Subject: Tail servo for our helicopter gyro

Hello,

We make radio-control equipment and need a digital servo for the tail rotor of model helicopters, driven by our gyro. Ordinary servos are too slow for the gyro, and they overheat because it corrects throughout the flight. We plan 20,000 a year.

On 4.8 V it must turn 60 degrees in 0.07 s, stall at no less than 0.36 N m, and hold 0.12 N m for a whole flight. The gyro asks for 60 degrees each way and sends a 760 microsecond neutral pulse at up to 560 Hz. A faulty command must not force the position sensor past its range. Free play at the output should stay under 1 degree, or the tail hunts.

It goes into the standard servo bay: an opening of 40.5 x 20.5 mm in a plate 2 to 3 mm thick, with four fixings on 49 x 10 mm in rubber bushes that need 4.4 mm holes. The mounting face sits 27 mm above the servo's underside, and the output axis about 10 mm from the middle of the opening. There is 30 mm free below the mounting face and 25 mm above it. The balance of the helicopter allows 57 g.

The output carries the 25-tooth Futaba spline, 5.9 mm across, so that customers can change horns. Please supply it with a round horn and a ball for the usual 4.75 mm link, 7 to 9 mm from the axis. The lead ends in a Futaba J plug.

Exhaust oil, dust and splashes reach the servo, and the airframe shakes.

Our works cost should be about 30 euros. Assembly is by hand with small presses and jigs, so minutes count, and any new tool has to pay for itself within two years.

Regards

**Design reasoning**

**Speed against torque**

The opening sets the motor. In a case 20 mm wide, a can of 16 mm leaves 2 mm of wall on each side. I choose a coreless unit of 16 x 16 mm: 20,000 rpm free at 4.8 V, and 6.3 mN m at 2.8 A. The board limits the current to 2.4 A, so I count on 5.4 mN m.

The ratio has little room. I take 0.82 for four greased stages and 0.01 N m for seal and sensor. At 80 to 1 the stall torque is 5.4 x 80 x 0.82 = 354 mN m less 10, which misses 0.36 N m. At 120 to 1 the free speed is 1,000 degrees a second. Sixty degrees then take 0.060 s plus about 0.016 s for getting up to speed, which misses 0.07 s. At 100 to 1 the output gets 0.43 N m and an estimated 0.067 s.

Three stages would need about 4.6 to 1 each. With 13 teeth on the last pinion, the wheel has 60. At module 0.3 that is already over 18 mm across, and the room inside the walls is 16.8 mm. So there are four stages, 12:51, 14:50, 15:33 and 13:39. The first two have module 0.3 and the last two 0.4, and the largest wheel is 16.2 mm over its teeth.

**Two axes in almost the same place**

The gears between motor and output share two fixed pins. The middle one carries the first and third gears, the outer one the second. The centre distances put the outer pin only 0.15 mm from the motor's axis. The can fills the width, so the motor can't move aside. I let the metal deck rise over the motor's pinion as a small hood, open toward the first gear, and press the outer pin into its top. The second wheel becomes a cup whose rim hangs round the hood, which brings its teeth down to the first gear without adding height.

The materials follow the tooth loads. At 0.43 N m the last mesh carries 0.43 / 7.8 mm = 55 N. On a 2.7 mm face of module 0.4, with a form factor near 0.38, that is about 130 MPa of bending, too much for any plastic I would mould. The output gear is stainless 420 and its pinion case-hardened 16MnCr5. Their contact stress comes to about 1,090 MPa at this limit and 570 MPa at the lasting torque.

The first gear sees about 10 N on its small teeth, 37 MPa at the limit and about 11 MPa at the lasting torque. Acetal yields near 65 MPa cold, but at about half that at 80 °C, so its life beside the warm motor isn't shown. That must be worked out at the measured temperature; if it falls short, the gear must be metal. As drawn, it is moulded with both rows of teeth in one piece and runs straight on its pin, which suits the cost aim. The second wheel is 7075 aluminium to save mass. The third is 42CrMo4, soft enough for the hard pinion's knurl to bite. Both steel pinions turn on oil-filled bronze bushes. The motor's pinion is brass; it slides on the shaft's flat and is bonded, so no press force reaches the rotor.

**The output shaft**

A stall of 0.43 N m at a ball 8.1 mm out is 53 N, acting 11.6 mm above the middle of the upper bearing. With 14.2 mm between bearings, the upper one takes 53 x 25.8 / 14.2 = 96 N, and up to 37 N more from the teeth. A 6 x 10 x 3 ball bearing has a static rating of about 200 N. A 4 x 8 x 3 sits below. Plain bushes would cost less, but their wear would appear as play at the ball.

The output gear has wheel, shaft, spline, stop lug and sensor slot in one piece. Cutting all of that from bar takes many operations, so it is metal injection moulded. Only the teeth, the thread and the two journals are cut or ground afterwards. The lug meets ribs in the gear case at 90 degrees each way, inside the 220 degrees of the potentiometer below the shaft.

**Getting the heat out**

Holding 0.12 N m takes about 0.75 A, a little under 1 W in the winding. An all-nylon case would be lighter and cheaper, but only the wall beside the motor would shed that heat. An aluminium middle case spreads it over 120 x 20 mm of side wall. At 12 W/m²K, 1 W then gives about 35 K of rise, and twice that if only half the wall works. The motor sits in a bore 0.05 mm larger than its can, and shallow grooves add surface.

Milled from solid, this piece would turn more than half its block into chips. At 20,000 a year I expect a die casting in A380 to pay for its die, and only the underside, seats, holes and the seal groove are machined. Gear case, cap and horn are moulded in glass-filled nylon.

**Keeping oil out**

Each seam has a 0.8 mm rubber cord in a groove 0.6 mm deep. The lower cord is moulded in one with the lead's grommet, so there is no joint between them. A 6 x 1 O-ring seals the shaft with 0.15 mm of squeeze. It has to pass the spline during assembly, so the spline's tip and the journal's end have 20 degree lead-ins.

**Board, lead and assembly**

Hand wiring inside the case would cost minutes. The rigid tags of motor and potentiometer therefore stand through one board below them, and are soldered from the open side. The board measures the pulse, compares it with the potentiometer and switches the motor's bridge. The lead arrives already soldered to it. No cable crosses the moving joint.

The lower bearing and pins go into the middle case first, then the motor from below. A peg lets it in one way only, so its polarity can't be reversed. First gear, second gear, output gear and third gear drop on from above, greased. The gear case follows with its seal and bearing. With the servo turned over, the potentiometer goes in at neutral, then the board. The cap's four rubber bumpers press the board on its ledge, and four long screws hold all three shells. Horn and ball follow, and the plug comes last. For service, the horn comes off and the same four screws open the case, but the motor and the potentiometer only come out after unsoldering the board.

**Against the brief**

- Stall torque, 0.36 N m: met by calculation, 0.43 N m. The winding then makes 2.4² x 1.7 = 9.8 W, and in a long stall the servo could burn. The board's program must therefore cut the limit to 0.75 A when one lasts, which the design doesn't include yet. That leaves about 1 W; a jammed tail then gets only about 0.12 N m. The time before the cut is still to be found by measuring the winding's temperature.
- Speed, 0.07 s: 0.067 s estimated. The margin is thin; to be tested.
- Lasting 0.12 N m: not shown. The case alone may rise 35 to 70 K, and the winding gets hotter. Its temperature is to be worked out from the motor maker's thermal data, then tested.
- Gyro pulse: to be tested with the board.
- Travel: met, 90 degrees each way to the stops. They hold the stall torque: 0.43 N m / 6.1 mm = 70 N puts about 60 MPa on a rib, and moist glass-filled nylon bears about 100 MPa. A run into them at full speed is to be tested.
- Free play under 1 degree: the tooth gaps add up to about 0.3 degrees at the horn, and with play on the pins I estimate 0.55. To be measured.
- Mass, 57 g: missed. The pieces add up to about 63 g with horn and ball, and the lead adds about 4 g. The middle case is 21 g of that; in nylon it would save about 10 g and lose the heat path. I keep the metal and report the 10 g. Before release the buyer must accept 67 g, or the 10 g must come off: about 7 g by casting the middle case in magnesium, at a higher price and only if it survives splashes round its steel screws, and 3 g that I have yet to find. The model doesn't have this change yet: it still has the aluminium middle case and the full 67 g.
- Bay: the fixings match, and the output is 10.2 mm from the middle. The lead's boot stands 1.5 mm out of the end, so the servo is tipped in lead end first. I estimate that this needs 40.42 mm in a 2 mm plate, only 0.08 mm under the opening, and 40.59 mm in a 3 mm plate, where the rubber must give. To be tried; if it binds, the boot's top must be made about 0.7 mm lower, as its height sets this fit and not its length.
- Height: met, 27 mm of the 30 mm below the mounting face and 22.7 mm of the 25 mm above it, to the top of the ball.
- Spline, ball and plug: met, with the ball 8.1 mm out.
- Oil, dust, splashes and shaking: to be tested. The machine screws get threadlocker.
- Cost: not costed. The 30 euros and each new tool's payback within two years must be worked out from quotes before release. Casting, moulding and the rigid tags serve it; six pieces with hobbed teeth and two ball bearings work against it.

The first mesh is the other weak spot. Teeth of module 0.3 leave little room for error, so the middle pin's seat and the acetal gear's bore are each held within a 0.06 mm position zone. Both need checking in production.

design.py (build123d, millimetres) builds the pieces and their assembly, and ends with product, the parts list, where each made piece names the folder of its shop programs. Its other words: bodies: what moves as one, the first standing still; joins: how the copies of a body hold; joints: a tree, each at 0 in the pose drawn; stops: copies that meet at the end of a range; couples: gears, screws, belts and cables; cables: drawn only; order: each copy with the way it comes from, and how far; show: about six seconds of the product at work; part_of: the larger machine; yearly: how many are made in a year; spec: the ratings, loads, sizes and flows of such a product; drives: what moves each axis; tools: tool points with their payload; tolerances: datums, sizes and fits that matter, by piece. Part 1 of 2:

FILE: design.py
"""Standard-size digital tail servo: 4.8 V, 0.36 N m, 0.07 s for 60 degrees, with wheel horn and linkage ball."""

import math

from build123d import *


# Case. The three shells and the output gear are drawn at their heights over the servo's underside.
LENGTH, WIDTH, HEIGHT, CORNER = 40, 20, 36.6, 1.3
CAP_TOP, DECK = 3.3, 23.3  # the two seams
OUTPUT_X = 10.2
DRAFT, ROOM_DRAFT, CORE_DRAFT = 1, 0.6, 1.5
LEAD_IN = 0.3
ROOM_R, PILOT_R, PILOT_H, PILOT_W = 8.4, 8.3, 0.7, 1.0  # round-ended room in the shells and the pilots that enter it
SEAL_CORD, SEAL_GROOVE_W, SEAL_GROOVE_H = 0.8, 1.0, 0.6  # round seals in both seams
SCREW_PITCH = (35.4, 15.4)  # case screws
SCREW_D, SCREW_L, SCREW_HEAD_D, SCREW_HEAD_H = 1.7, 26, 3.0, 1.1
SCREW_HOLE_D, SCREW_PILOT_D, SCREW_PILOT_H, SCREW_SEAT_D, SCREW_SEAT_Z = 1.9, 1.4, 7, 3.2, 1.4

# Gear case
ROOF = 1.2
ROOF_EDGE, BLEND = 0.7, 0.5
KNEE_X, ROOF_SLOPE, BEVEL_X, BEVEL_SLOPE = -1, 13, 17.2, 42
WEDGE_TOP, WEDGE_FOOT, WEDGE_EDGE, WEDGE_CORNER, WEDGE_FOOT_CORNER = 36.9, 32.4, 0.3, 0.8, 1.2
WEDGE_X, WEDGE_FOOT_X, WEDGE_W, WEDGE_FOOT_W = (-13.7, -0.9), (-16.6, -0.3), 17.2, 18.2
LABEL_X, LABEL_SIZE, LABEL_DEPTH = -7.5, (10.4, 16), 0.2
PAD_TOP, PAD_L, PAD_W, PAD_CORNER, PAD_NOTCH_D, PIP_D = 37, 17, 17.8, 0.9, 4.6, 3
TOWER_D, TOWER_TOP, TOWER_DRAFT, TOWER_EDGE = 14.5, 39.5, 5, 1.2
LUG_Z, LUG_T, LUG_SPAN, LUG_W, LUG_CORNER, LUG_EDGE, LUG_BLEND = 27, 2.4, 54, 18, 0.7, 0.2, 0.7
LUG_PITCH, LUG_HOLE_D, LUG_SLOT_W = (49, 10), 4.4, 2.4  # standard servo bay (48 to 49.5 x 10), holes for rubber bushes
LUG_RIB_SPAN, LUG_RIB_W, LUG_RIB_H, LUG_RIB_CORNER = 49, 1.5, 0.8, 0.5
WEDGE_ROOM_W, PIN_BOSS_D, PIN_BOSS_Z = 14.8, 4.4, 34.2
SHAFT_HOLE_D, GLAND_D, GLAND_H, SHAFT_SEAL_CORD = 6.3, 7.7, 1.2, 1  # O-ring 6 x 1 at the output
STOP_R, STOP_W, STOP_H, STOP_RIB_T, STOP_RIB_GAP, TRAVEL = 6.1, 2, 1.9, 2.4, 0.4, 90  # lug on the output gear between two ribs

# Gear train, 100 to 1: module, pinion's teeth, wheel's teeth, pinion's profile shift, backlash of each cut gear
STAGES = [(0.3, 12, 51, 0.4, 0.02), (0.3, 14, 50, 0.25, 0.02), (0.4, 15, 33, 0.35, 0.01), (0.4, 13, 39, 0.3, 0.01)]
PRESSURE_ANGLE, MOULDED_BACKLASH = 20, 0.04
MOULDED_ROOT_R = 0.12  # at the roots of the acetal teeth; cut teeth take theirs from the hob
CENTRES = [m * (pinion + wheel) / 2 for m, pinion, wheel, *_ in STAGES]
RATIOS = [wheel / pinion for _, pinion, wheel, *_ in STAGES]
MIDDLE_X = OUTPUT_X - CENTRES[3]
OUTER_X = MIDDLE_X - CENTRES[2]
MOTOR_X = MIDDLE_X - CENTRES[0]
MIDDLE_PIN, OUTER_PIN, MIDDLE_PIN_Z, OUTER_PIN_Z = (2, 15.8), (1.5, 9.8), 20, 25.8  # diameter and length of DIN 5402-3 needle rollers
PIN_END_ROOM = 0.3  # between each pin and the roof
PIN_PRESS, PIN_PLAY, ACETAL_PLAY = 0.015, 0.015, 0.05  # the pins are pressed to the floors of their seats
BUSH_D, BUSH_PRESS, SECOND_BUSH_L, THIRD_BUSH_L = 3, 0.015, 5, 4  # oil-filled bushes in the ground bores of the hard pinions
FIRST_BORE_D = MIDDLE_PIN[0] + ACETAL_PLAY
FIRST_MESH_ZONE = 0.06  # position tolerance of the seat and the bore that set the first mesh
END_FLOAT, EDGE = 0.1, 0.15
WHEEL_BORE_D, WHEEL_PRESS = 4.2, 0.02  # the wheels are pressed on the knurled seats of steel pinions
MOTOR_PINION_Z, MOTOR_PINION_H, MOTOR_PINION_PLAY = 22.8, 2, 0.02  # slides down the shaft's flat to its end and is bonded: no thrust on the rotor
FIRST_HUB_D, FIRST_HUB_H, FIRST_WHEEL_H, FIRST_PINION_H, FIRST_NOSE_D, FIRST_H = 4, 0.25, 1.2, 5.05, 3.4, 5.8
SECOND_SHOULDER_Z, SECOND_WHEEL_H, SECOND_PINION_H = 30.1, 2.7, 4
SECOND_WEB_H, SECOND_HUB_D, SECOND_HUB_H, SECOND_RECESS_D = 1.2, 11.5, 1.4, 9  # the wheel is a cup whose rim hangs round the hood
THIRD_WHEEL_Z, THIRD_WHEEL_H, THIRD_PINION_H = 32.4, 1.6, 3.1
SEAT_PROUD = 0.1  # each pinion's seat stands through its wheel as a thrust face

# Output gear and its bearings (bore, outside, width)
LOWER_BEARING, UPPER_BEARING, UPPER_BEARING_Z = (4, 8, 3), (6, 10, 3), 34.5  # MR84ZZ and MR106ZZ
LOWER_BEARING_Z = DECK - LOWER_BEARING[2]
LOWER_SEAT_D, UPPER_SEAT_D = LOWER_BEARING[1] - 0.005, UPPER_BEARING[1] - 0.04  # light press fits in aluminium (M7) and in nylon, each against a shoulder
JOURNAL_PLAY, OUTPUT_FLOAT = 0.005, 0.15  # the shaft slides into both bearings (g5)
OUTPUT_WHEEL_Z, OUTPUT_WHEEL_H, OUTPUT_WEB_H, OUTPUT_RIM_D = 29.2, 2.8, 1.4, 12
SHAFT_END_Z, LOWER_SHOULDER_D, UPPER_SHOULDER_D = 18.3, 4.6, 6.5
SLOT_W, SLOT_H, SLOT_LEAD_IN = 1.5, 1.8, 0.4  # takes the blade of the potentiometer
BLADE_SPRING, BLADE_GAP, BLADE_SLIT, BLADE_TIP = 0.04, 0.3, 0.6, 0.25  # the split blade springs against both flanks of the slot
SPLINE_TEETH, SPLINE_D, SPLINE_ROOT_D, SPLINE_Z, SPLINE_H = 25, 5.9, 5.3, 39.1, 3.5  # Futaba 25-tooth spline
SEAL_LEAD_ANGLE, SEAL_LEAD_R = 20, 0.5  # lead-ins for the shaft seal (ISO 3601-2) and the blend into the journal
JOURNAL_LEAD_L, SPLINE_LEAD_L = 1, 0.7  # each ends inside the bore of the seal as it lies in its gland
HORN_SCREW_D, HORN_SCREW_L, HORN_THREAD_H, HORN_CORE_D, HORN_CORE_H = 2.5, 6, 6, 2.05, 8

# Middle case
GROOVES, GROOVE_PITCH, GROOVE_W, GROOVE_DEPTH = 11, 1.6, 1.1, 0.45
DECK_T, CAST_STOCK = 2, 0.3
MOTOR_Z = DECK - DECK_T
MOTOR_BORE_D, MOTOR_NOSE_HOLE_D, MOTOR_NOSE_HOLE_H = 16, 6.4, 1.3
MOTOR_SCREW_PITCH, SMALL_SCREW_D, SMALL_SCREW_L, SMALL_SCREW_HOLE_D = 11, 1.6, 4, 1.8
HOOD_D, HOOD_TOP, HOOD_ROOM_D, HOOD_ROOM_TOP, HOOD_FACE_X = 7.4, 28.7, 5.2, 25, -8.25  # bridges the motor's pinion and carries the outer pin
PILOT_GAP = 9  # the deck's pilot is broken where the first gear runs
POCKET_R, POCKET_CORNER, CORE_CORNER, LEDGE_R, PARTITION_T, PARTITION_Z = 7.6, 1.2, 0.85, 7.2, 2, 6.3
POT_Z, POT_BOSS_D, POT_PILOT_D, POT_RIB_W = 15, 10.4, 7, 4
POT_EAR_R, POT_EAR_ANGLE, POT_EAR_W, POT_EAR_T = 7.3, 135, 3.6, 1.5  # two ears, each with a screw
POT_THREAD_H, SMALL_CORE_D, SMALL_CORE_H = 3.5, 1.25, 4.6
LEAD_NOTCH = (5.5, 2.7)  # half in the middle case, half in the cap, so that the boot passes under the edge of the bay

# Bottom cap and board
CAP_EDGE = 0.8
CAP_FLOOR, CAP_PILOT_H = 1.2, 0.45
BOARD_R, BOARD_T, BOARD_END_X = 8.2, 0.8, 16
BOARD_Z = 4.8  # the ledge, and the board's face toward the motor; the parts hang in the cap
CUSHION_D, CUSHION_TIP_D, CUSHION_H, CUSHION_SQUEEZE = 4, 3.4, 3, 0.5  # four rubber bumpers in the cap press the board on its ledge
CUSHIONS = [(x, side * y) for x, y in ((-13.3, 3.3), (11.2, 4.5)) for side in (-1, 1)]
CUSHION_Z = BOARD_Z - BOARD_T + CUSHION_SQUEEZE - CUSHION_H
MOTOR_PADS = [(MOTOR_X, y) for y in (-5, 5)]
POT_PADS = [(OUTPUT_X - 4, y) for y in (-2.5, 0, 2.5)]  # plus, wiper, minus
LEAD_PADS = [(13.4, y) for y in (2, 0, -2)]  # signal, plus, minus
PAD_HOLE_D = 1.0

# Bought units; the rigid tags of both stand through the board
MOTOR_D, MOTOR_L, MOTOR_NOSE, MOTOR_SHAFT_D, MOTOR_FLAT, MOTOR_THREAD_H = 15.95, 16, (6, 1), 1.5, 0.15, 2.6
MOTOR_PEG, MOTOR_PEG_R = (1.7, 1.5), 6.2  # lets the motor in one way only, which sets its polarity and lines up the screws
POT_D, POT_L, POT_PILOT_H, POT_SPINDLE_D = 11, 5, 1, 3.6
POT_PEG, POT_PEG_R = (1.2, 1.5), 6.2  # clocks the potentiometer to 0.25 degrees
TAG_D, TAG_END_Z = 0.7, 3

# Lead, grommet and plug
CORE_D = 1.4
BOOT, BOOT_L, BOOT_TAPER, GROMMET_SQUEEZE = (7, 3.2), 1.5, 3, 0.3
COLLAR_W = 8  # the grommet's inner collar takes the place of the cap's pilot, and the pull of the lead
LEAD_WEB = 0.6  # joins the cores of the flat lead
PLUG, PLUG_PITCH, PLUG_CRIMP_L, PLUG_AT = (14, 7.9, 2.7), 2.54, 4, (21.35, 6, 18.5)

# Wheel horn and linkage ball
HORN_D, HORN_T, HORN_TOP, HORN_TURN = 20.8, 2, 44.5, 16
HORN_HOLE_D, HORN_INNER_R, HORN_OUTER_R, HORN_HOLE_ANGLE = 1.5, 7.4, 8.1, 25
RING_D, RING_BORE_D, RING_H, HORN_SEAT_DEPTH = 7.2, 5.7, 0.8, 1
HORN_RIBS, HORN_RIB_R, HORN_RIB_W = 8, 4.7, 0.4
HUB_D, HUB_H, HORN_SCREW_HOLE_D, SPLINE_PRESS = 8.4, 2.6, 2.7, 0.02  # the horn is a push fit on the spline
BALL_D, BALL_Z, BALL_NECK_D, BALL_NECK_R = 4.75, 3.1, 2.8, 0.5  # for a 4.75 mm ball link
BALL_FLANGE_D = BALL_NECK_D + 2 * BALL_NECK_R
BALL_SOCKET_AF, BALL_SOCKET_H, BALL_FLAT_D = 1.5, 1.5, 2.2
BALL_PILOT_D, BALL_PILOT_H = 1.55, 2  # runs on below the socket and takes the chips of the broach
STUD_D, STUD_L, STUD_SHANK_L, STUD_ROOT_R = 2, 4.8, 1.6, 0.2  # M2 below a full shank, which bears in the horn
NUT_AF, NUT_H, NUT_RING = 4, 1.6, (3.8, 0.6)  # ISO 10511 M2, with its nylon ring
BALL_ANGLE = 90 + HORN_HOLE_ANGLE

ON_FLOOR = (Align.CENTER, Align.CENTER, Align.MIN)
HANGING = (Align.CENTER, Align.CENTER, Align.MAX)
FLIP = (180, 0, 0)


def polar(radius, angle):
    return radius * math.cos(math.radians(angle)), radius * math.sin(math.radians(angle))


def tan(angle):
    return math.tan(math.radians(angle))


POT_SCREWS = [(OUTPUT_X + x, side * y) for x, y in [polar(POT_EAR_R, POT_EAR_ANGLE)] for side in (-1, 1)]
MOTOR_SCREWS = [(MOTOR_X, side * MOTOR_SCREW_PITCH / 2) for side in (-1, 1)]
MOTOR_HOLES = [*MOTOR_SCREWS, (MOTOR_X - MOTOR_PEG_R, 0)]
PINS = [(MIDDLE_X, *MIDDLE_PIN, MIDDLE_PIN_Z, DECK), (OUTER_X, *OUTER_PIN, OUTER_PIN_Z, HOOD_TOP)]  # x, diameter, length, floor and mouth of the seat


def level(z):
    return Plane.XY.offset(z)


def under(z):
    """A sketch plane that looks down."""
    return Plane((0, 0, z), x_dir=(1, 0, 0), z_dir=(0, 0, -1))


def oval(radius):
    """The round-ended outline that rooms, pilots, seals and board share."""
    with BuildSketch() as outline:
        SlotCenterToCenter(2 * OUTPUT_X, 2 * radius)
    return outline.sketch


def pinion(stage):
    module, teeth, _, shift, backlash = STAGES[stage]
    return module, teeth, shift, backlash


def wheel(stage):
    module, _, teeth, shift, backlash = STAGES[stage]
    return module, teeth, -shift, backlash


def tip_d(module, teeth, shift, *_):
    return module * (teeth + 2 + 2 * shift)


def involute(module, teeth, shift, backlash, root_blend=0):
    """A spur gear's outline, with a tooth on +x."""
    pressure, pitch_r = math.radians(PRESSURE_ANGLE), module * teeth / 2
    base_r, tip_r = pitch_r * math.cos(pressure), tip_d(module, teeth, shift) / 2
    root_r = tip_r - 2.25 * module
    blend_top_r, blend_angle = math.sqrt(root_r * (root_r + 2 * root_blend)), math.degrees(math.asin(root_blend / (root_r + root_blend)))
    foot_r = max(base_r, blend_top_r)
    thickness = module * (math.pi / 2 + 2 * shift * math.tan(pressure)) - backlash

    def half(r):
        roll = math.acos(min(base_r / r, 1))
        return math.degrees(thickness / (2 * pitch_r) + math.tan(pressure) - pressure - math.tan(roll) + roll)

    step, flank = 360 / teeth, (foot_r, foot_r + 0.4 * (tip_r - foot_r), tip_r)
    half_root = half(foot_r) + blend_angle
    with BuildSketch() as outline:
        with BuildLine():
            for at in (k * step for k in range(teeth)):
                for side in (-1, 1):
                    if root_blend:
                        RadiusArc(polar(root_r, at + side * half_root), polar(blend_top_r, at + side * half(foot_r)), -side * root_blend)
                    if foot_r > blend_top_r:
                        Line(polar(blend_top_r, at + side * half(foot_r)), polar(foot_r, at + side * half(foot_r)))
                    ThreePointArc(*[polar(r, at + side * half(r)) for r in flank])
                ThreePointArc(*[polar(tip_r, at + side * half(tip_r)) for side in (-1, 0, 1)])
                ThreePointArc(*[polar(root_r, at + a) for a in (half_root, step / 2, step - half_root)])
        make_face()
    return outline.sketch


def spline(under_size=0.0, turn=0.0):
    """The 25 serrations of the output."""
    step = 360 / SPLINE_TEETH
    corners = ((SPLINE_ROOT_D, -0.4), (SPLINE_D, -0.1), (SPLINE_D, 0.1), (SPLINE_ROOT_D, 0.4))
    with BuildSketch() as outline:
        Polygon(*[polar((d - under_size) / 2, turn + (k + part) * step) for k in range(SPLINE_TEETH) for d, part in corners], align=None)
    return outline.sketch


def roof_line(wall=0.0):
    """The gear case seen from the side, or the room under its roof."""
    reach, top = LENGTH / 2 + 1, HEIGHT - wall
    knee, bevel = KNEE_X + wall * tan(ROOF_SLOPE / 2), BEVEL_X - wall * tan(BEVEL_SLOPE / 2)
    with BuildSketch(Plane.XZ) as side:
        Polygon((-reach, DECK - 1), (reach, DECK - 1), (reach, top - (reach - bevel) * tan(BEVEL_SLOPE)), (bevel, top), (knee, top),
                (-reach, top - (reach + knee) * tan(ROOF_SLOPE)), align=None)
        fillet(side.vertices().group_by(Axis.Y)[-1], ROOF)
    return side.sketch


def gear_room():
    """The hollow of the gear case, with the bosses and stops that hang in it."""
    ceiling, wedge_wall = HEIGHT - ROOF, ROOF + 0.2
    wedge_lean = (WEDGE_X[0] - WEDGE_FOOT_X[0]) / (WEDGE_TOP - WEDGE_FOOT)
    with BuildPart() as room:
        with BuildSketch(level(DECK)):
            add(oval(ROOM_R))
        extrude(amount=HEIGHT - DECK, taper=ROOM_DRAFT)
        extrude(roof_line(ROOF), amount=WIDTH, both=True, mode=Mode.INTERSECT)
        # Hollow of the wedge, over the second and third gear
        for z, narrower in ((WEDGE_FOOT - ROOF, 0), (ceiling, 0.2)):
            start = WEDGE_FOOT_X[0] + wedge_wall + (z - WEDGE_FOOT) * wedge_lean
            with BuildSketch(level(z)), Locations((start, 0)):
                RectangleRounded(OUTPUT_X - start, WEDGE_ROOM_W - narrower, 4, align=(Align.MIN, Align.CENTER))
        loft()
        # Bosses for the gear pins and the upper bearing
        with Locations((MIDDLE_X, 0, PIN_BOSS_Z), (OUTER_X, 0, PIN_BOSS_Z)):
            Cone(PIN_BOSS_D / 2, PIN_BOSS_D / 2 + 0.1, HEIGHT - PIN_BOSS_Z, align=ON_FLOOR, mode=Mode.SUBTRACT)
        with Locations((OUTPUT_X, 0, UPPER_BEARING_Z)):
            Cone(UPPER_BEARING[1] / 2 + ROOF, UPPER_BEARING[1] / 2 + ROOF + 0.1, ROOF, align=ON_FLOOR, mode=Mode.SUBTRACT)
        # End stops
        stop_z = OUTPUT_WHEEL_Z + OUTPUT_WHEEL_H + STOP_RIB_GAP
        with BuildSketch(level(stop_z)):
            with Locations((OUTPUT_X - STOP_W / 2, UPPER_BEARING[1] / 2 + LEAD_IN + 0.1)):
                Rectangle(STOP_RIB_T, ROOM_R / 2, align=(Align.MAX, Align.MIN))
            mirror(about=Plane.XZ)
        extrude(amount=HEIGHT - stop_z, mode=Mode.SUBTRACT)
    return room.part


def tower():
    """The housing of the upper bearing, blended into the pad."""
    with BuildPart() as housing:
        with BuildSketch(level(PAD_TOP)), Locations((OUTPUT_X, 0)):
            Circle(TOWER_D / 2)
        extrude(amount=TOWER_TOP - PAD_TOP, taper=TOWER_DRAFT)
        fillet(housing.edges().group_by(Axis.Z)[-1], TOWER_EDGE)
        with Locations((OUTPUT_X, 0, PAD_TOP)):
            Cylinder(TOWER_D / 2 + BLEND, PAD_TOP - HEIGHT + ROOF, align=HANGING)
        fillet(housing.edges().filter_by(GeomType.CIRCLE).filter_by_position(Axis.Z, PAD_TOP, PAD_TOP).sort_by(SortBy.RADIUS)[0], BLEND)
    return housing.part


def lugs():
    """Both mounting lugs, blended into the end walls, with their ribs."""
    top, wall = LUG_Z + LUG_T, LENGTH / 2 - LUG_T * tan(DRAFT)
    with BuildPart() as pair:
        with BuildSketch(level(LUG_Z)):
            RectangleRounded(LUG_SPAN, LUG_W, LUG_CORNER)
        extrude(amount=LUG_T, taper=DRAFT)
        fillet(pair.edges().group_by(Axis.Z)[-1], LUG_EDGE)
        with BuildSketch(Plane.XZ):
            with Locations((0, top)):
                Rectangle(2 * (wall + LUG_BLEND) - EDGE, LUG_BLEND, align=(Align.CENTER, Align.MIN))
                with Locations((0, LUG_BLEND)), GridLocations(2 * (wall + LUG_BLEND) - EDGE, 0, 2, 1):
                    Circle(LUG_BLEND, mode=Mode.SUBTRACT)
        extrude(amount=LUG_W / 2 - 2 * LUG_EDGE, both=True)
        with BuildSketch(level(top)):
            RectangleRounded(LUG_RIB_SPAN, LUG_RIB_W, LUG_RIB_CORNER)
        extrude(amount=LUG_RIB_H, taper=TOWER_DRAFT)
        with BuildSketch(level(LUG_Z)):
            with GridLocations(*LUG_PITCH, 2, 2):
                Circle(LUG_HOLE_D / 2)
            with GridLocations(LUG_SPAN, LUG_PITCH[1], 2, 2):
                Rectangle(LUG_SPAN - LUG_PITCH[0], LUG_SLOT_W)
        extrude(amount=LUG_T, mode=Mode.SUBTRACT)
    return pair.part


def make_gear_case():
    with BuildPart() as case:
        # Walls, drafted both ways from the underside of the lugs, and the roof
        for plane, height in ((level(LUG_Z), HEIGHT - LUG_Z + 1), (under(LUG_Z), LUG_Z - DECK)):
            with BuildSketch(plane):
                RectangleRounded(LENGTH, WIDTH, CORNER)
            extrude(amount=height, taper=DRAFT)
        extrude(roof_line(), amount=WIDTH, both=True, mode=Mode.INTERSECT)
        roof = [face for face in case.faces() if face.normal_at().Z > 0.5]
        fillet(Shell(roof).edges().filter_by(lambda edge: sum(edge in face.edges() for face in roof) == 1), ROOF_EDGE)
        # Wedge with the recess for the label
        for z, (start, end), width, corner in ((WEDGE_FOOT, WEDGE_FOOT_X, WEDGE_FOOT_W, WEDGE_FOOT_CORNER), (WEDGE_TOP, WEDGE_X, WEDGE_W, WEDGE_CORNER)):
            with BuildSketch(level(z)), Locations(((start + end) / 2, 0)):
                RectangleRounded(end - start, width, corner)
        loft()
        fillet(case.edges().group_by(Axis.Z)[-1], WEDGE_EDGE)
        with BuildSketch(level(WEDGE_TOP)), Locations((LABEL_X, 0)):
            RectangleRounded(*LABEL_SIZE, WEDGE_EDGE)
        extrude(amount=-LABEL_DEPTH, mode=Mode.SUBTRACT)
        # Pad round the tower, notched at the pip over the middle pin
        with BuildSketch(level(PAD_TOP)):
            RectangleRounded(PAD_L, PAD_W, PAD_CORNER, align=(Align.MIN, Align.CENTER))
            with Locations((MIDDLE_X, 0)):
                Circle(PAD_NOTCH_D / 2, mode=Mode.SUBTRACT)
        extrude(amount=-ROOF_EDGE)
        with Locations((MIDDLE_X, 0, WEDGE_TOP)):
            Cylinder(PIP_D / 2, ROOF / 2, align=HANGING)
        add(tower())
        add(lugs())
        # Inside
        add(gear_room(), mode=Mode.SUBTRACT)
        with Locations((OUTPUT_X, 0, UPPER_BEARING_Z)):
            for d, height in ((UPPER_SEAT_D, UPPER_BEARING[2]), (GLAND_D, UPPER_BEARING[2] + GLAND_H), (SHAFT_HOLE_D, TOWER_TOP - UPPER_BEARING_Z)):
                Cylinder(d / 2, height, align=ON_FLOOR, mode=Mode.SUBTRACT)
            Cone(UPPER_SEAT_D / 2 + LEAD_IN, UPPER_SEAT_D / 2, LEAD_IN, align=ON_FLOOR, mode=Mode.SUBTRACT)
        with Locations((OUTPUT_X, 0, UPPER_BEARING_Z + UPPER_BEARING[2])):
            Cone(GLAND_D / 2 + EDGE, GLAND_D / 2, LEAD_IN, align=ON_FLOOR, mode=Mode.SUBTRACT)
        for x, d, length, floor, _ in PINS:
            with Locations((x, 0, PIN_BOSS_Z)):
                Cylinder(d / 2, floor + length + PIN_END_ROOM - PIN_BOSS_Z, align=ON_FLOOR, mode=Mode.SUBTRACT)
                Cone(d / 2 + LEAD_IN, d / 2, LEAD_IN, align=ON_FLOOR, mode=Mode.SUBTRACT)
        with Locations(level(DECK)), GridLocations(*SCREW_PITCH, 2, 2):
            Cylinder(SCREW_PILOT_D / 2, SCREW_PILOT_H, align=ON_FLOOR, mode=Mode.SUBTRACT)
            Cone(SCREW_HOLE_D / 2, SCREW_PILOT_D / 2, 0.5, align=ON_FLOOR, mode=Mode.SUBTRACT)
    return case.part


def pocket_outline(narrower):
    """The room beside the motor's seat."""
    with BuildSketch() as outline:
        add(oval(POCKET_R - narrower))
        with Locations((MOTOR_X, 0)):
            Circle(MOTOR_BORE_D / 2 + PARTITION_T + narrower, mode=Mode.SUBTRACT)
    return outline.sketch


def pot_pocket():
    """The cored room for the potentiometer, and above it the pockets round the boss, bar and rib that it is screwed to."""
    with BuildPart() as pocket:
        with BuildSketch(level(BOARD_Z)) as mouth:
            add(pocket_outline(0))
            fillet(mouth.vertices().group_by(Axis.X)[0], POCKET_CORNER)
        extrude(amount=POT_Z - BOARD_Z)
        draft(pocket.faces().filter_by(Plane.XY, reverse=True), level(BOARD_Z), CORE_DRAFT)
        with BuildSketch(level(POT_Z)) as mouths:
            add(pocket_outline(END_FLOAT + (POT_Z - BOARD_Z) * tan(CORE_DRAFT)))
            with Locations((OUTPUT_X, 0)):
                Circle(POT_BOSS_D / 2, mode=Mode.SUBTRACT)
                Rectangle(OUTPUT_X - MIDDLE_X, POT_RIB_W, align=(Align.MAX, Align.CENTER), mode=Mode.SUBTRACT)
            with Locations((POT_SCREWS[0][0], 0)):
                Rectangle(POT_EAR_W, WIDTH, mode=Mode.SUBTRACT)
            fillet(mouths.vertices().filter_by_position(Axis.X, -OUTPUT_X, OUTPUT_X - 1), CORE_CORNER)
        extrude(amount=MOTOR_Z - POT_Z)
        draft(pocket.faces().filter_by(lambda face: abs(face.normal_at().Z) < 0.001), level(POT_Z), CORE_DRAFT)
        fillet(pocket.edges().group_by(Axis.Z)[-1], BLEND)
    return pocket.part


def cored_hole(x, d, mouth, end, blend=0):
    with BuildPart() as hole:
        with BuildSketch(level(mouth)), Locations((x, 0)):
            Circle(d / 2)
        extrude(amount=end - mouth, taper=CORE_DRAFT)
        if blend:
            fillet(hole.edges().group_by(Axis.Z)[-1], blend)
    return hole.part


def lead_notch(larger=0.0):
    """The opening for the grommet, on the lower seam at the output end; or the grommet's neck, which is larger."""
    with BuildPart() as notch:
        with BuildSketch(Plane.YZ.offset(LENGTH / 2)), Locations((0, CAP_TOP)):
            SlotOverall(*[size + larger for size in LEAD_NOTCH])
        extrude(amount=OUTPUT_X + PILOT_R - PILOT_W - LENGTH / 2)
    return notch.part


def collar(outer, inner, width):
    """The stretch of the round end that lies behind the lead's notch."""
    with BuildSketch() as sector:
        with Locations((OUTPUT_X, 0)):
            Circle(outer)
            Circle(inner, mode=Mode.SUBTRACT)
            Rectangle(WIDTH, width, align=(Align.MIN, Align.CENTER), mode=Mode.INTERSECT)
    return sector.sketch


def middle_case_casting():
    """The middle case as it leaves the die, with stock on the underside and in the seats."""
    foot = CAP_TOP - CAST_STOCK
    with BuildPart() as case:
        with BuildSketch(level(foot)):
            RectangleRounded(LENGTH, WIDTH, CORNER)
        extrude(amount=DECK - foot)
        # Cooling grooves along both sides
        groove_r = (GROOVE_W**2 / 4 + GROOVE_DEPTH**2) / (2 * GROOVE_DEPTH)
        with BuildSketch(Plane.YZ), Locations((0, (CAP_TOP + DECK) / 2)):
            with GridLocations(WIDTH + 2 * (groove_r - GROOVE_DEPTH), GROOVE_PITCH, 2, GROOVES):
                Circle(groove_r)
        extrude(amount=LENGTH, both=True, mode=Mode.SUBTRACT)
        # Pilot for the gear case
        with BuildSketch(level(DECK)):
            add(oval(PILOT_R))
            add(oval(PILOT_R - PILOT_W), mode=Mode.SUBTRACT)
            with Locations((MIDDLE_X, 0)):
                Rectangle(PILOT_GAP, WIDTH, mode=Mode.SUBTRACT)
        extrude(amount=PILOT_H)
        chamfer(case.edges().group_by(Axis.Z)[-1], LEAD_IN)
        # Hood over the motor's pinion
        with BuildSketch(level(DECK)):
            with Locations((MOTOR_X, 0)):
                Circle(HOOD_D / 2)
            with Locations((HOOD_FACE_X, 0)):
                Rectangle(HOOD_D, HOOD_D, align=(Align.MIN, Align.CENTER), mode=Mode.SUBTRACT)
        extrude(amount=HOOD_TOP - DECK, taper=DRAFT)
        # Recess for the board, and the cores
        with BuildSketch(level(foot)):
            add(oval(ROOM_R + 0.05))
        extrude(amount=BOARD_Z - foot, taper=CORE_DRAFT, mode=Mode.SUBTRACT)
        with BuildSketch(level(BOARD_Z)):
            add(oval(LEDGE_R))
        extrude(amount=PARTITION_Z - BOARD_Z, taper=2 * CORE_DRAFT, mode=Mode.SUBTRACT)
        add(pot_pocket(), mode=Mode.SUBTRACT)
        add(cored_hole(MOTOR_X, MOTOR_BORE_D - 2 * CAST_STOCK, BOARD_Z, MOTOR_Z - CAST_STOCK, BLEND), mode=Mode.SUBTRACT)
        add(cored_hole(MOTOR_X, MOTOR_NOSE_HOLE_D, MOTOR_Z - CAST_STOCK, MOTOR_Z + MOTOR_NOSE_HOLE_H), mode=Mode.SUBTRACT)
        add(cored_hole(MOTOR_X, HOOD_ROOM_D, MOTOR_Z, HOOD_ROOM_TOP), mode=Mode.SUBTRACT)
        add(cored_hole(OUTPUT_X, POT_PILOT_D - CAST_STOCK, POT_Z, DECK), mode=Mode.SUBTRACT)
        add(lead_notch(), mode=Mode.SUBTRACT)
    return case.part


def make_middle_case():
    with BuildPart() as case:
        add(middle_case_casting())
        split(bisect_by=level(CAP_TOP))
        # Motor seat, holes for screws and pegs, threads for the potentiometer
        with Locations((MOTOR_X, 0, BOARD_Z)):
            Cylinder(MOTOR_BORE_D / 2, MOTOR_Z - BOARD_Z, align=ON_FLOOR, mode=Mode.SUBTRACT)
            Cone(MOTOR_BORE_D / 2 + LEAD_IN, MOTOR_BORE_D / 2, LEAD_IN, align=ON_FLOOR, mode=Mode.SUBTRACT)
        with Locations(level(MOTOR_Z)), Locations(*MOTOR_HOLES):
            Cylinder(SMALL_SCREW_HOLE_D / 2, DECK_T, align=ON_FLOOR, mode=Mode.SUBTRACT)
        with Locations(level(CAP_TOP)), GridLocations(*SCREW_PITCH, 2, 2):
            Cylinder(SCREW_HOLE_D / 2, DECK - CAP_TOP, align=ON_FLOOR, mode=Mode.SUBTRACT)
        with Locations(level(POT_Z)):
            with Locations(*POT_SCREWS):
                Cylinder(SMALL_SCREW_D / 2, POT_THREAD_H, align=ON_FLOOR, mode=Mode.SUBTRACT)
            with Locations(*POT_SCREWS, (OUTPUT_X - POT_PEG_R, 0)):
                Cylinder(SMALL_CORE_D / 2, SMALL_CORE_H, align=ON_FLOOR, mode=Mode.SUBTRACT)
        # Bearing seat, pin seats, seal groove
        with Locations((OUTPUT_X, 0, DECK)):
            Cylinder(POT_PILOT_D / 2, DECK - POT_Z, align=HANGING, mode=Mode.SUBTRACT)
            Cylinder(LOWER_SEAT_D / 2, LOWER_BEARING[2], align=HANGING, mode=Mode.SUBTRACT)
            Cone(LOWER_SEAT_D / 2, LOWER_SEAT_D / 2 + LEAD_IN, LEAD_IN, align=HANGING, mode=Mode.SUBTRACT)
        for x, d, _, floor, mouth in PINS:
            with Locations((x, 0, mouth)):
                Cylinder((d - PIN_PRESS) / 2, mouth - floor, align=HANGING, mode=Mode.SUBTRACT)
                Cone((d - PIN_PRESS) / 2, (d - PIN_PRESS) / 2 + EDGE, EDGE, align=HANGING, mode=Mode.SUBTRACT)
        extrude(seal_groove(DECK), amount=-SEAL_GROOVE_H, mode=Mode.SUBTRACT)
    return case.part


def seal_groove(z):
    with BuildSketch(level(z)) as groove:
        add(oval(PILOT_R + SEAL_GROOVE_W))
        add(oval(PILOT_R), mode=Mode.SUBTRACT)
    return groove.sketch


def make_bottom_cap():
    with BuildPart() as cap:
        with BuildSketch(under(CAP_TOP)):
            RectangleRounded(LENGTH, WIDTH, CORNER)
        extrude(amount=CAP_TOP, taper=DRAFT)
        fillet(cap.edges().group_by(Axis.Z)[0], CAP_EDGE)
        # The pilot enters the middle case and stops short of the board, so that the seam shuts on its seal and the bumpers hold the board
        with BuildSketch(level(CAP_TOP)):
            add(oval(PILOT_R))
        extrude(amount=CAP_PILOT_H)
        chamfer(cap.edges().group_by(Axis.Z)[-1], EDGE)
        with BuildSketch(under(CAP_TOP + CAP_PILOT_H)):
            add(oval(PILOT_R - PILOT_W))
        extrude(amount=CAP_TOP + CAP_PILOT_H - CAP_FLOOR, taper=DRAFT, mode=Mode.SUBTRACT)
        fillet(cap.edges().filter_by_position(Axis.Z, CAP_FLOOR - 0.01, CAP_FLOOR + 0.01), 0.5)
        extrude(seal_groove(CAP_TOP), amount=-SEAL_GROOVE_H, mode=Mode.SUBTRACT)
        # Notch and pocket for the grommet, and raised seats for the bumpers
        add(lead_notch(), mode=Mode.SUBTRACT)
        with BuildSketch(level(CAP_FLOOR)):
            add(collar(PILOT_R, PILOT_R - 2 * PILOT_W, COLLAR_W + 2 * END_FLOAT))
        extrude(amount=CAP_TOP, mode=Mode.SUBTRACT)
        with BuildSketch(level(CAP_FLOOR)), Locations(*CUSHIONS):
            Circle(CUSHION_D / 2)
        extrude(amount=CUSHION_Z - CAP_FLOOR)
        # Sunk seats for the case screws
        with GridLocations(*SCREW_PITCH, 2, 2):
            Cylinder(SCREW_SEAT_D / 2, SCREW_SEAT_Z, align=ON_FLOOR, mode=Mode.SUBTRACT)
            Cylinder(SCREW_HOLE_D / 2, CAP_TOP, align=ON_FLOOR, mode=Mode.SUBTRACT)
    return cap.part


def motor_shaft(play=0.0):
    """The end of the motor's shaft with its flat, or the hole that takes it."""
    radius = (MOTOR_SHAFT_D + play) / 2
    with BuildSketch() as section:
        Circle(radius)
        with Locations((radius - MOTOR_FLAT, 0)):
            Rectangle(radius, 2 * radius, align=(Align.MIN, Align.CENTER), mode=Mode.SUBTRACT)
    return section.sketch


def make_motor_pinion():
    bore_r = (MOTOR_SHAFT_D + MOTOR_PINION_PLAY) / 2
    with BuildPart() as gear:
        extrude(involute(*pinion(0)), amount=MOTOR_PINION_H)
        extrude(motor_shaft(MOTOR_PINION_PLAY), amount=MOTOR_PINION_H, mode=Mode.SUBTRACT)
        Cone(bore_r + EDGE, bore_r - MOTOR_FLAT - EDGE, MOTOR_FLAT + 2 * EDGE, align=ON_FLOOR, mode=Mode.SUBTRACT)
    return gear.part


def make_first_gear():
    with BuildPart() as gear:
        Cylinder(FIRST_HUB_D / 2, FIRST_HUB_H, align=ON_FLOOR)
        for teeth, height in ((wheel(0), FIRST_WHEEL_H), (pinion(1), FIRST_PINION_H)):
            with BuildSketch(level(FIRST_HUB_H)):
                add(involute(*teeth[:-1], MOULDED_BACKLASH, MOULDED_ROOT_R))
            extrude(amount=height)
        # The nose carries the third gear, and keeps the teeth clear of the output wheel
        Cylinder(FIRST_NOSE_D / 2, FIRST_H, align=ON_FLOOR)
        Cylinder(FIRST_BORE_D / 2, FIRST_H, align=ON_FLOOR, mode=Mode.SUBTRACT)
        Cone(FIRST_BORE_D / 2 + EDGE, FIRST_BORE_D / 2, EDGE, align=ON_FLOOR, mode=Mode.SUBTRACT)
    return gear.part


def seated_pinion(teeth, face, wheel_h):
    """Teeth from z = 0, and above them the knurled seat for the wheel."""
    top = face + wheel_h + SEAT_PROUD
    with BuildPart() as gear:
        extrude(involute(*teeth), amount=face)
        Cylinder((WHEEL_BORE_D + WHEEL_PRESS) / 2, top, align=ON_FLOOR)
        chamfer(gear.edges().group_by(Axis.Z)[-1], EDGE)
        Cylinder(BUSH_D / 2, top, align=ON_FLOOR, mode=Mode.SUBTRACT)
        with Locations((0, 0, top)):
            Cone(BUSH_D / 2, BUSH_D / 2 + EDGE, EDGE, align=HANGING, mode=Mode.SUBTRACT)
    return gear.part


def make_second_pinion():
    return seated_pinion(pinion(2), SECOND_PINION_H, SECOND_WEB_H)


def make_second_wheel():
    """The hub, at z = 0, goes against the pinion's shoulder."""
    with BuildPart() as gear:
        Cylinder(SECOND_HUB_D / 2, SECOND_HUB_H, align=ON_FLOOR)
        with BuildSketch(level(SECOND_HUB_H)):
            add(involute(*wheel(1)))
        extrude(amount=SECOND_WHEEL_H)
        with Locations((0, 0, SECOND_WEB_H)):
            Cylinder(SECOND_RECESS_D / 2, SECOND_HUB_H + SECOND_WHEEL_H, align=ON_FLOOR, mode=Mode.SUBTRACT)
        Cylinder(WHEEL_BORE_D / 2, SECOND_WEB_H, align=ON_FLOOR, mode=Mode.SUBTRACT)
        Cone(WHEEL_BORE_D / 2 + EDGE, WHEEL_BORE_D / 2, EDGE, align=ON_FLOOR, mode=Mode.SUBTRACT)
    return gear.part


def make_third_pinion():
    return seated_pinion(pinion(3), THIRD_PINION_H, THIRD_WHEEL_H)


def make_third_wheel():
    """The chamfered side, at z = 0, goes against the pinion's shoulder."""
    with BuildPart() as gear:
        extrude(involute(*wheel(2)), amount=THIRD_WHEEL_H)
        Cylinder(WHEEL_BORE_D / 2, THIRD_WHEEL_H, align=ON_FLOOR, mode=Mode.SUBTRACT)
        Cone(WHEEL_BORE_D / 2 + EDGE, WHEEL_BORE_D / 2, EDGE, align=ON_FLOOR, mode=Mode.SUBTRACT)
    return gear.part


def journal_blend():
    """(r, z) where the rounded edge leaves the upper journal, its middle, and where it meets the seal's lead-in."""
    centre_r, centre_z = (UPPER_BEARING[0] - JOURNAL_PLAY) / 2 - SEAL_LEAD_R, SPLINE_Z - SEAL_LEAD_R * tan(SEAL_LEAD_ANGLE / 2)
    return [(centre_r + r, centre_z + z) for r, z in (polar(SEAL_LEAD_R, share * SEAL_LEAD_ANGLE) for share in (0, 0.5, 1))]


def output_gear_blank(stock):
    """Wheel, shaft, stop lug and spline in one, with stock on the two journals; with stock, the wheel is a plain rim."""
    wheel_top, shoulder_z = OUTPUT_WHEEL_Z + OUTPUT_WHEEL_H, UPPER_BEARING_Z - OUTPUT_FLOAT
    lower_r, upper_r = [(bearing[0] - JOURNAL_PLAY) / 2 + stock for bearing in (LOWER_BEARING, UPPER_BEARING)]
    lean = stock * 0.7  # draft, taken off with the stock
    lead_slope = tan(SEAL_LEAD_ANGLE)
    lead_z, lead_end_r = SPLINE_Z - (stock - lean) / lead_slope, upper_r - stock - JOURNAL_LEAD_L * lead_slope
    with BuildPart() as gear:
        with BuildSketch(level(OUTPUT_WHEEL_Z)):
            if stock:
                Circle(tip_d(*wheel(3)) / 2)
            else:
                add(involute(*wheel(3)))
        extrude(amount=OUTPUT_WHEEL_H)
        with BuildSketch(level(OUTPUT_WHEEL_Z)):
            Circle(OUTPUT_RIM_D / 2)
        extrude(amount=OUTPUT_WHEEL_H - OUTPUT_WEB_H, taper=TOWER_DRAFT, mode=Mode.SUBTRACT)
        # The upper journal ends in the seal's lead-in, and the spline's grooves run out in that cone, so that they leave no ledge
        with BuildSketch(Plane.XZ) as shaft:
            Polygon((0, SHAFT_END_Z), (LOWER_BEARING[0] / 2 - LEAD_IN, SHAFT_END_Z), (lower_r - lean, SHAFT_END_Z + LEAD_IN), (lower_r, DECK), (LOWER_SHOULDER_D / 2, DECK),
                    (LOWER_SHOULDER_D / 2 + 0.1, wheel_top - OUTPUT_WEB_H), (UPPER_SHOULDER_D / 2 + 0.05, wheel_top), (UPPER_SHOULDER_D / 2, shoulder_z), (upper_r, shoulder_z),
                    (upper_r - lean, lead_z), (lead_end_r, SPLINE_Z + JOURNAL_LEAD_L), (0, SPLINE_Z + JOURNAL_LEAD_L), align=None)
            if not stock:
                fillet(shaft.vertices().group_by(Axis.Y)[-2], SEAL_LEAD_R)
        revolve(axis=Axis.Z)
        with BuildSketch(level(SPLINE_Z)):
            add(spline(turn=HORN_TURN))
        extrude(amount=SPLINE_H)
        # Lead-in on the spline's tip, for the seal and the horn; tumbling rounds its edges
        with BuildSketch(Plane.XZ), Locations((SPLINE_D / 2, SPLINE_Z + SPLINE_H)):
            Polygon((EDGE, 0), (-SPLINE_LEAD_L * lead_slope, 0), (EDGE, -SPLINE_LEAD_L - EDGE / lead_slope), align=None)
        revolve(axis=Axis.Z, mode=Mode.SUBTRACT)
        with BuildSketch(level(wheel_top)), Locations((STOP_R, 0)):
            RectangleRounded(STOP_W, STOP_W, 0.3)
        extrude(amount=STOP_H)
        # Slot for the potentiometer's blade; its mouth turns a blade that is up to 20 degrees off
        with BuildSketch(Plane.YZ), Locations((0, SHAFT_END_Z)):
            Rectangle(SLOT_W, SLOT_H, align=(Align.CENTER, Align.MIN))
            Trapezoid(SLOT_W + 2 * SLOT_LEAD_IN, SLOT_LEAD_IN, 45, align=(Align.CENTER, Align.MIN))
        extrude(amount=LOWER_BEARING[0], both=True, mode=Mode.SUBTRACT)
        with Locations((0, 0, SPLINE_Z + SPLINE_H)):
            Cylinder(HORN_CORE_D / 2, HORN_CORE_H, align=HANGING, mode=Mode.SUBTRACT)
    return gear.part


def make_output_gear():
    with BuildPart() as gear:
        add(output_gear_blank(0))
        with Locations((0, 0, SPLINE_Z + SPLINE_H)):
            Cylinder(HORN_SCREW_D / 2, HORN_THREAD_H, align=HANGING, mode=Mode.SUBTRACT)
    return gear.part


def make_horn():
    """z = 0 is the upper face of the disc."""
    hub_end, socket_top = -HORN_T - HUB_H, SPLINE_Z + SPLINE_H - HORN_TOP
    with BuildPart() as horn:
        with BuildSketch(level(-HORN_T)):
            Circle(HORN_D / 2)
        extrude(amount=HORN_T, taper=DRAFT)
        fillet(horn.edges().group_by(Axis.Z)[-1], 0.2)
        with BuildSketch(under(-HORN_T)):
            Circle(HUB_D / 2)
        extrude(amount=HUB_H, taper=2 * DRAFT)
        fillet(horn.edges().filter_by(GeomType.CIRCLE).filter_by_position(Axis.Z, -HORN_T, -HORN_T).sort_by(SortBy.RADIUS)[0], BLEND)
        # Ribbed ring round the screw's head
        with BuildSketch():
            Circle(RING_D / 2)
        extrude(amount=RING_H, taper=10)
        for k in range(HORN_RIBS):
            with BuildSketch(Plane.XZ.rotated((0, 0, k * 360 / HORN_RIBS))):
                Polygon((RING_BORE_D / 2, 0), (HORN_RIB_R, 0), (RING_D / 2 - 0.3, RING_H), (RING_BORE_D / 2, RING_H), align=None)
            extrude(amount=HORN_RIB_W / 2, both=True)
        with BuildSketch(under(RING_H)):
            Circle(RING_BORE_D / 2 + 0.05)
        extrude(amount=RING_H + HORN_SEAT_DEPTH, taper=2 * DRAFT, mode=Mode.SUBTRACT)
        # Four groups of three linkage holes; the ball's takes its shank without play
        with BuildSketch():
            for radius, start in ((HORN_INNER_R, 0), (HORN_OUTER_R, -HORN_HOLE_ANGLE), (HORN_OUTER_R, HORN_HOLE_ANGLE)):
                with PolarLocations(radius, 4, start):
                    Circle(HORN_HOLE_D / 2)
            with Locations(polar(HORN_OUTER_R, BALL_ANGLE)):
                Circle(STUD_D / 2)
            Circle(HORN_SCREW_HOLE_D / 2)
        extrude(amount=-HORN_T, mode=Mode.SUBTRACT)
        with Locations(polar(HORN_OUTER_R, BALL_ANGLE)):
            Cone(STUD_D / 2, STUD_D / 2 + EDGE, EDGE, align=HANGING, mode=Mode.SUBTRACT)
        # Splined socket
        with BuildSketch(level(hub_end)):
            add(spline(SPLINE_PRESS))
        extrude(amount=socket_top - hub_end, mode=Mode.SUBTRACT)
        with Locations((0, 0, hub_end)):
            Cone(SPLINE_D / 2 + 0.1, SPLINE_ROOT_D / 2 - 0.1, 0.5, align=ON_FLOOR, mode=Mode.SUBTRACT)
    return horn.part


def ball_profile():
    """(r, z) where the neck's cove leaves the flange, is narrowest and meets the ball, and the ball's flat top."""
    cove_r = BALL_FLANGE_D / 2
    cove_z = BALL_Z - math.sqrt((BALL_D / 2 + BALL_NECK_R) ** 2 - cove_r**2)
    share = BALL_D / (BALL_D + 2 * BALL_NECK_R)
    flat = (BALL_FLAT_D / 2, BALL_Z + math.sqrt(BALL_D**2 - BALL_FLAT_D**2) / 2)
    return (cove_r, cove_z - BALL_NECK_R), (BALL_NECK_D / 2, cove_z), (cove_r * share, BALL_Z + (cove_z - BALL_Z) * share), flat


def make_ball_stud():
    """z = 0 is the underside of the flange."""
    cove_foot, neck, cove_top, flat = ball_profile()
    with BuildPart() as stud:
        with BuildSketch(Plane.XZ):
            with BuildLine():
                Polyline(flat, (0, flat[1]), (0, -STUD_L), (STUD_D / 2 - LEAD_IN, -STUD_L), (STUD_D / 2, LEAD_IN - STUD_L), (STUD_D / 2, -STUD_ROOT_R))
                RadiusArc((STUD_D / 2, -STUD_ROOT_R), (STUD_D / 2 + STUD_ROOT_R, 0), STUD_ROOT_R)
                Polyline((STUD_D / 2 + STUD_ROOT_R, 0), (BALL_FLANGE_D / 2, 0), cove_foot)
                ThreePointArc(cove_foot, neck, cove_top)
                ThreePointArc(cove_top, (BALL_D / 2, BALL_Z), flat)
            make_face()
        revolve(axis=Axis.Z)
        with BuildSketch(level(flat[1])):
            RegularPolygon(BALL_SOCKET_AF / 2, 6, major_radius=False)
        extrude(amount=-BALL_SOCKET_H, mode=Mode.SUBTRACT)
        with Locations(level(flat[1])):
            Cylinder(BALL_PILOT_D / 2, BALL_PILOT_H, align=HANGING, mode=Mode.SUBTRACT)
    return stud.part


def case_seal(z):
    """A round cord as it lies in the groove of the seam at z."""
    cord_r = PILOT_R + SEAL_GROOVE_W / 2
    with BuildPart() as seal:
        with BuildSketch(level(z - (SEAL_GROOVE_H + SEAL_CORD) / 2)):
            add(oval(cord_r + SEAL_CORD / 2))
            add(oval(cord_r - SEAL_CORD / 2), mode=Mode.SUBTRACT)
        extrude(amount=SEAL_CORD)
        fillet(seal.edges().group_by(Axis.Z)[0] + seal.edges().group_by(Axis.Z)[-1], SEAL_CORD / 2 - 0.01)
    return seal.part


def make_grommet():
    """Boot, neck and collar in one with the seal of the lower seam, drawn in place."""
    neck_top = CAP_TOP + (LEAD_NOTCH[1] + GROMMET_SQUEEZE) / 2
    with BuildPart() as grommet:
        add(case_seal(CAP_TOP))
        add(lead_notch(GROMMET_SQUEEZE))
        with BuildSketch(Plane.YZ.offset(LENGTH / 2)), Locations((0, CAP_TOP)):
            SlotOverall(*BOOT)
        extrude(amount=BOOT_L, taper=BOOT_TAPER)
        with BuildSketch(level(CAP_FLOOR + END_FLOAT)):
            add(collar(PILOT_R, PILOT_R - PILOT_W, COLLAR_W))
        extrude(amount=neck_top - CAP_FLOOR - END_FLOAT)
        with BuildSketch(level(CAP_TOP - SEAL_GROOVE_H)):
            add(collar(PILOT_R + SEAL_GROOVE_W / 2, PILOT_R, COLLAR_W))
        extrude(amount=SEAL_GROOVE_H)
        # The passage has the lead's outline: the squeezed neck seals it and takes its pull
        with BuildSketch(Plane.YZ.offset(LENGTH / 2 + BOOT_L)), Locations((0, CAP_TOP)):
            Rectangle(2 * CORE_D, LEAD_WEB)
            with GridLocations(CORE_D, 0, 3, 1):
                Circle(CORE_D / 2)
        extrude(amount=BOARD_END_X - LENGTH / 2 - BOOT_L, mode=Mode.SUBTRACT)
    return grommet.part


def make_board():
    with BuildPart() as board:
        with BuildSketch():
            add(oval(BOARD_R))
            with Locations((BOARD_END_X, 0)):
                Rectangle(WIDTH, WIDTH, align=(Align.MIN, Align.CENTER), mode=Mode.SUBTRACT)
            with Locations(*MOTOR_PADS, *POT_PADS, *LEAD_PADS):
                Circle(PAD_HOLE_D / 2, mode=Mode.SUBTRACT)
        extrude(amount=BOARD_T)
    return board.part


# Bought parts


def peg(d, length):
    """A peg or tag with a lead-in at its tip."""
    with BuildPart() as pin:
        Cylinder(d / 2, length, align=ON_FLOOR)
        chamfer(pin.edges().group_by(Axis.Z)[-1], min(LEAD_IN, d / 3))
    return pin.part


def make_motor():
    """z = 0 is the mounting face."""
    with BuildPart() as motor:
        Cylinder(MOTOR_D / 2, MOTOR_L, align=HANGING)
        chamfer(motor.edges().filter_by(GeomType.CIRCLE), LEAD_IN)
        Cylinder(MOTOR_NOSE[0] / 2, MOTOR_NOSE[1], align=ON_FLOOR)
        with Locations((0, 0, MOTOR_NOSE[1])):
            Cylinder(MOTOR_SHAFT_D / 2 + 0.02, MOTOR_L, align=HANGING, mode=Mode.SUBTRACT)
        with GridLocations(0, MOTOR_SCREW_PITCH, 1, 2):
            Cylinder(SMALL_SCREW_D / 2, MOTOR_THREAD_H, align=HANGING, mode=Mode.SUBTRACT)
        with Locations((-MOTOR_PEG_R, 0)):
            add(peg(*MOTOR_PEG))
        with Locations(*[Location((0, y, -MOTOR_L), FLIP) for _, y in MOTOR_PADS]):
            add(peg(TAG_D, MOTOR_Z - MOTOR_L - TAG_END_Z))
    return motor.part


def make_motor_rotor():
    foot, tip = MOTOR_NOSE[1] - MOTOR_L + END_FLOAT, MOTOR_PINION_Z + MOTOR_PINION_H - MOTOR_Z
    with BuildPart() as rotor:
        with Locations((0, 0, foot)):
            add(peg(MOTOR_SHAFT_D, tip - foot))
        with Locations((MOTOR_SHAFT_D / 2 - MOTOR_FLAT, 0, tip)):
            Box(MOTOR_SHAFT_D, MOTOR_SHAFT_D, MOTOR_PINION_H - EDGE, align=(Align.MIN, Align.CENTER, Align.MAX), mode=Mode.SUBTRACT)
    return rotor.part

def make_potentiometer():
    """z = 0 is the mounting face."""
    ears = [(x - OUTPUT_X, y) for x, y in POT_SCREWS]
    with BuildPart() as pot:
        Cylinder(POT_D / 2, POT_L, align=HANGING)
        with BuildSketch():
            with Locations((ears[0][0], 0)):
                SlotCenterToCenter(2 * ears[1][1], POT_EAR_W, rotation=90)
            with Locations((-POT_PEG_R, 0)):
                Circle(POT_PEG[0])
            with PolarLocations(POT_EAR_R / 2, 2, POT_EAR_ANGLE, 2 * (180 - POT_EAR_ANGLE), endpoint=True):
                Rectangle(POT_EAR_R, POT_EAR_W)
            with Locations(*ears):
                Circle(SMALL_SCREW_HOLE_D / 2, mode=Mode.SUBTRACT)
        extrude(amount=-POT_EAR_T)
        add(peg(POT_PILOT_D - 0.05, POT_PILOT_H))
        with Locations((0, 0, POT_PILOT_H)):
            Cylinder(POT_SPINDLE_D / 2 + 0.02, POT_L, align=HANGING, mode=Mode.SUBTRACT)
        with Locations((-POT_PEG_R, 0)):
            add(peg(*POT_PEG))
        with Locations(*[Location((x - OUTPUT_X, y, -POT_L), FLIP) for x, y in POT_PADS]):
            add(peg(TAG_D, POT_Z - POT_L - TAG_END_Z))
    return pot.part


def make_pot_spindle():
    """The prongs are long, so that they spring well within what brass bears."""
    blade_l = SHAFT_END_Z + SLOT_H - BLADE_GAP - POT_Z - POT_PILOT_H
    with BuildPart() as spindle:
        with Locations((0, 0, POT_PILOT_H)):
            Cylinder(POT_SPINDLE_D / 2, POT_L - END_FLOAT, align=HANGING)
        with BuildSketch(level(POT_PILOT_H)):
            Circle(POT_SPINDLE_D / 2)
            Rectangle(POT_SPINDLE_D, SLOT_W + BLADE_SPRING, mode=Mode.INTERSECT)
        extrude(amount=blade_l)
        chamfer(spindle.edges().group_by(Axis.Z)[-1].filter_by(Axis.X), BLADE_TIP)
        with Locations((0, 0, POT_PILOT_H)):
            Box(POT_D, BLADE_SLIT, blade_l, align=ON_FLOOR, mode=Mode.SUBTRACT)
    return spindle.part


def bearing_ring(size, outer):
    """The outer ring is drawn with the shields, which stand back from its faces."""
    bore, outside, width = size
    race_r = bore / 2 + 0.5
    with BuildPart() as ring:
        Cylinder(outside / 2 if outer else race_r, width, align=ON_FLOOR)
        Cylinder(race_r + 0.05 if outer else bore / 2, width, align=ON_FLOOR, mode=Mode.SUBTRACT)
        chamfer(ring.edges().filter_by(GeomType.CIRCLE).group_by(SortBy.RADIUS)[-1 if outer else 0], 0.1)
        if outer:
            with Locations((0, 0, 0), (0, 0, width)):
                Cylinder(outside / 2 - 0.55, 0.3, mode=Mode.SUBTRACT)
    return ring.part


def make_dowel(d, length):
    with BuildPart() as pin:
        Cylinder(d / 2, length, align=ON_FLOOR)
        chamfer(pin.edges().filter_by(GeomType.CIRCLE), EDGE)
    return pin.part


def make_bush(pin_d, length):
    """As sized by the mandrel that presses it in."""
    with BuildPart() as bush:
        Cylinder((BUSH_D + BUSH_PRESS) / 2, length, align=ON_FLOOR)
        Cylinder((pin_d + PIN_PLAY) / 2, length, align=ON_FLOOR, mode=Mode.SUBTRACT)
        chamfer(bush.edges().filter_by(GeomType.CIRCLE), 0.1)
    return bush.part


def make_cushion():
    """z = 0 is the adhesive face."""
    with BuildPart() as cushion:
        Cone(CUSHION_TIP_D / 2, CUSHION_D / 2, CUSHION_H, align=HANGING)
    return cushion.part


def make_shaft_seal():
    with BuildPart() as seal:
        Torus((UPPER_BEARING[0] + SHAFT_SEAL_CORD) / 2, SHAFT_SEAL_CORD / 2)
    return seal.part


def pan_screw(d, length, head_d, head_h):
    with BuildPart() as screw:
        Cylinder(head_d / 2, head_h, align=ON_FLOOR)
        fillet(screw.edges().group_by(Axis.Z)[-1], head_h / 2)
        Cylinder(d / 2, length, align=HANGING)
        chamfer(screw.edges().group_by(Axis.Z)[0], d / 8)
        with BuildSketch(level(head_h)):
            Rectangle(d, d / 4)
            Rectangle(d / 4, d)
        extrude(amount=-0.6 * head_h, mode=Mode.SUBTRACT)
    return screw.part


def make_horn_screw():
    """ISO 4762 M2.5."""
    with BuildPart() as screw:
        Cylinder(2.25, HORN_SCREW_D, align=ON_FLOOR)
        fillet(screw.edges().group_by(Axis.Z)[-1], 0.3)
        Cylinder(HORN_SCREW_D / 2, HORN_SCREW_L, align=HANGING)
        chamfer(screw.edges().group_by(Axis.Z)[0], LEAD_IN)
        with BuildSketch(level(HORN_SCREW_D)):
            RegularPolygon(1, 6, major_radius=False)
        extrude(amount=-1.4, mode=Mode.SUBTRACT)
    return screw.part


def make_nut():
    with BuildPart() as nut:
        with BuildSketch():
            RegularPolygon(NUT_AF / 2, 6, major_radius=False)
            Circle(STUD_D / 2, mode=Mode.SUBTRACT)
        extrude(amount=NUT_H)
        with BuildSketch(level(NUT_H)):
            Circle(NUT_RING[0] / 2)
            Circle(STUD_D / 2, mode=Mode.SUBTRACT)
        extrude(amount=NUT_RING[1])
    return nut.part


def make_plug():
    """The lead enters at x = 0; the three sockets open toward +x, and the key stands on the signal side."""
    length, width, thickness = PLUG
    with BuildPart() as plug:
        Box(length, width, thickness, align=(Align.MIN, Align.CENTER, Align.CENTER))
        with Locations((length, width / 2, thickness / 2)):
            Box(length / 2, 1, 0.7, align=(Align.MAX, Align.MIN, Align.MAX))
        for plane, size, depth in ((Plane.YZ.offset(length), 0.9, -6), (Plane.YZ, CORE_D + 0.2, PLUG_CRIMP_L)):
            with BuildSketch(plane), GridLocations(PLUG_PITCH, 0, 3, 1):
                Rectangle(size, size)
            extrude(amount=depth, mode=Mode.SUBTRACT)
    return plug.part


UP, DOWN, LEANING = (0, 0, 1), (0, 0, -1), (0, 0.45, 0.9)
LEAD_TURNS = [
    ((24.2, -8.8, 18.2), (0.1, 0.25, 1)), ((18.6, -11, 20), UP), ((10.9, -10.9, 18.5), UP),
    ((1.5, -11.3, 15.1), UP), ((-7.6, -12.1, 13.9), UP), ((-14.5, -12.4, 15.8), UP), ((-20.3, -11.3, 18.2), UP), ((-24.2, -6.9, 19.1), UP),
    ((-24.5, -1, 18.6), UP), ((-22.4, 7.4, 16.6), UP), ((-17.5, 12, 16), UP), ((-2, 13, 17.5), UP), ((15, 14, 20.3), UP), ((23.5, 11, 21.2), UP),
    ((27.7, 4, 21.2), UP), ((28.2, -3, 21.2), (-0.2, 0, 1)), ((26.8, -8.6, 21.3), (-0.25, 0.15, 1)), ((23.2, -11.3, 21.2), (-0.1, 0.2, 1)), ((17.8, -12.8, 20), (0, 0.3, 1)),
    ((9.9, -13.2, 18.1), LEANING), ((0.7, -13.4, 17.4), LEANING), ((-8, -13.5, 18.9), LEANING), ((-14.6, -13, 20.5), LEANING), ((-20.2, -11.5, 22.2), LEANING),
    ((-24.2, -7, 23.4), (0.3, 0.2, 1)), ((-24.4, -1.2, 23.2), UP), ((-22.3, 7.4, 22.2), UP), ((-17.5, 11.9, 21.8), UP), ((-2, 11, 20), UP), ((11, 11.4, 18.4), UP),
]
LEAD_BEND_R, LEAD_RISE, PLUG_TAIL = 5.2, 55, 1
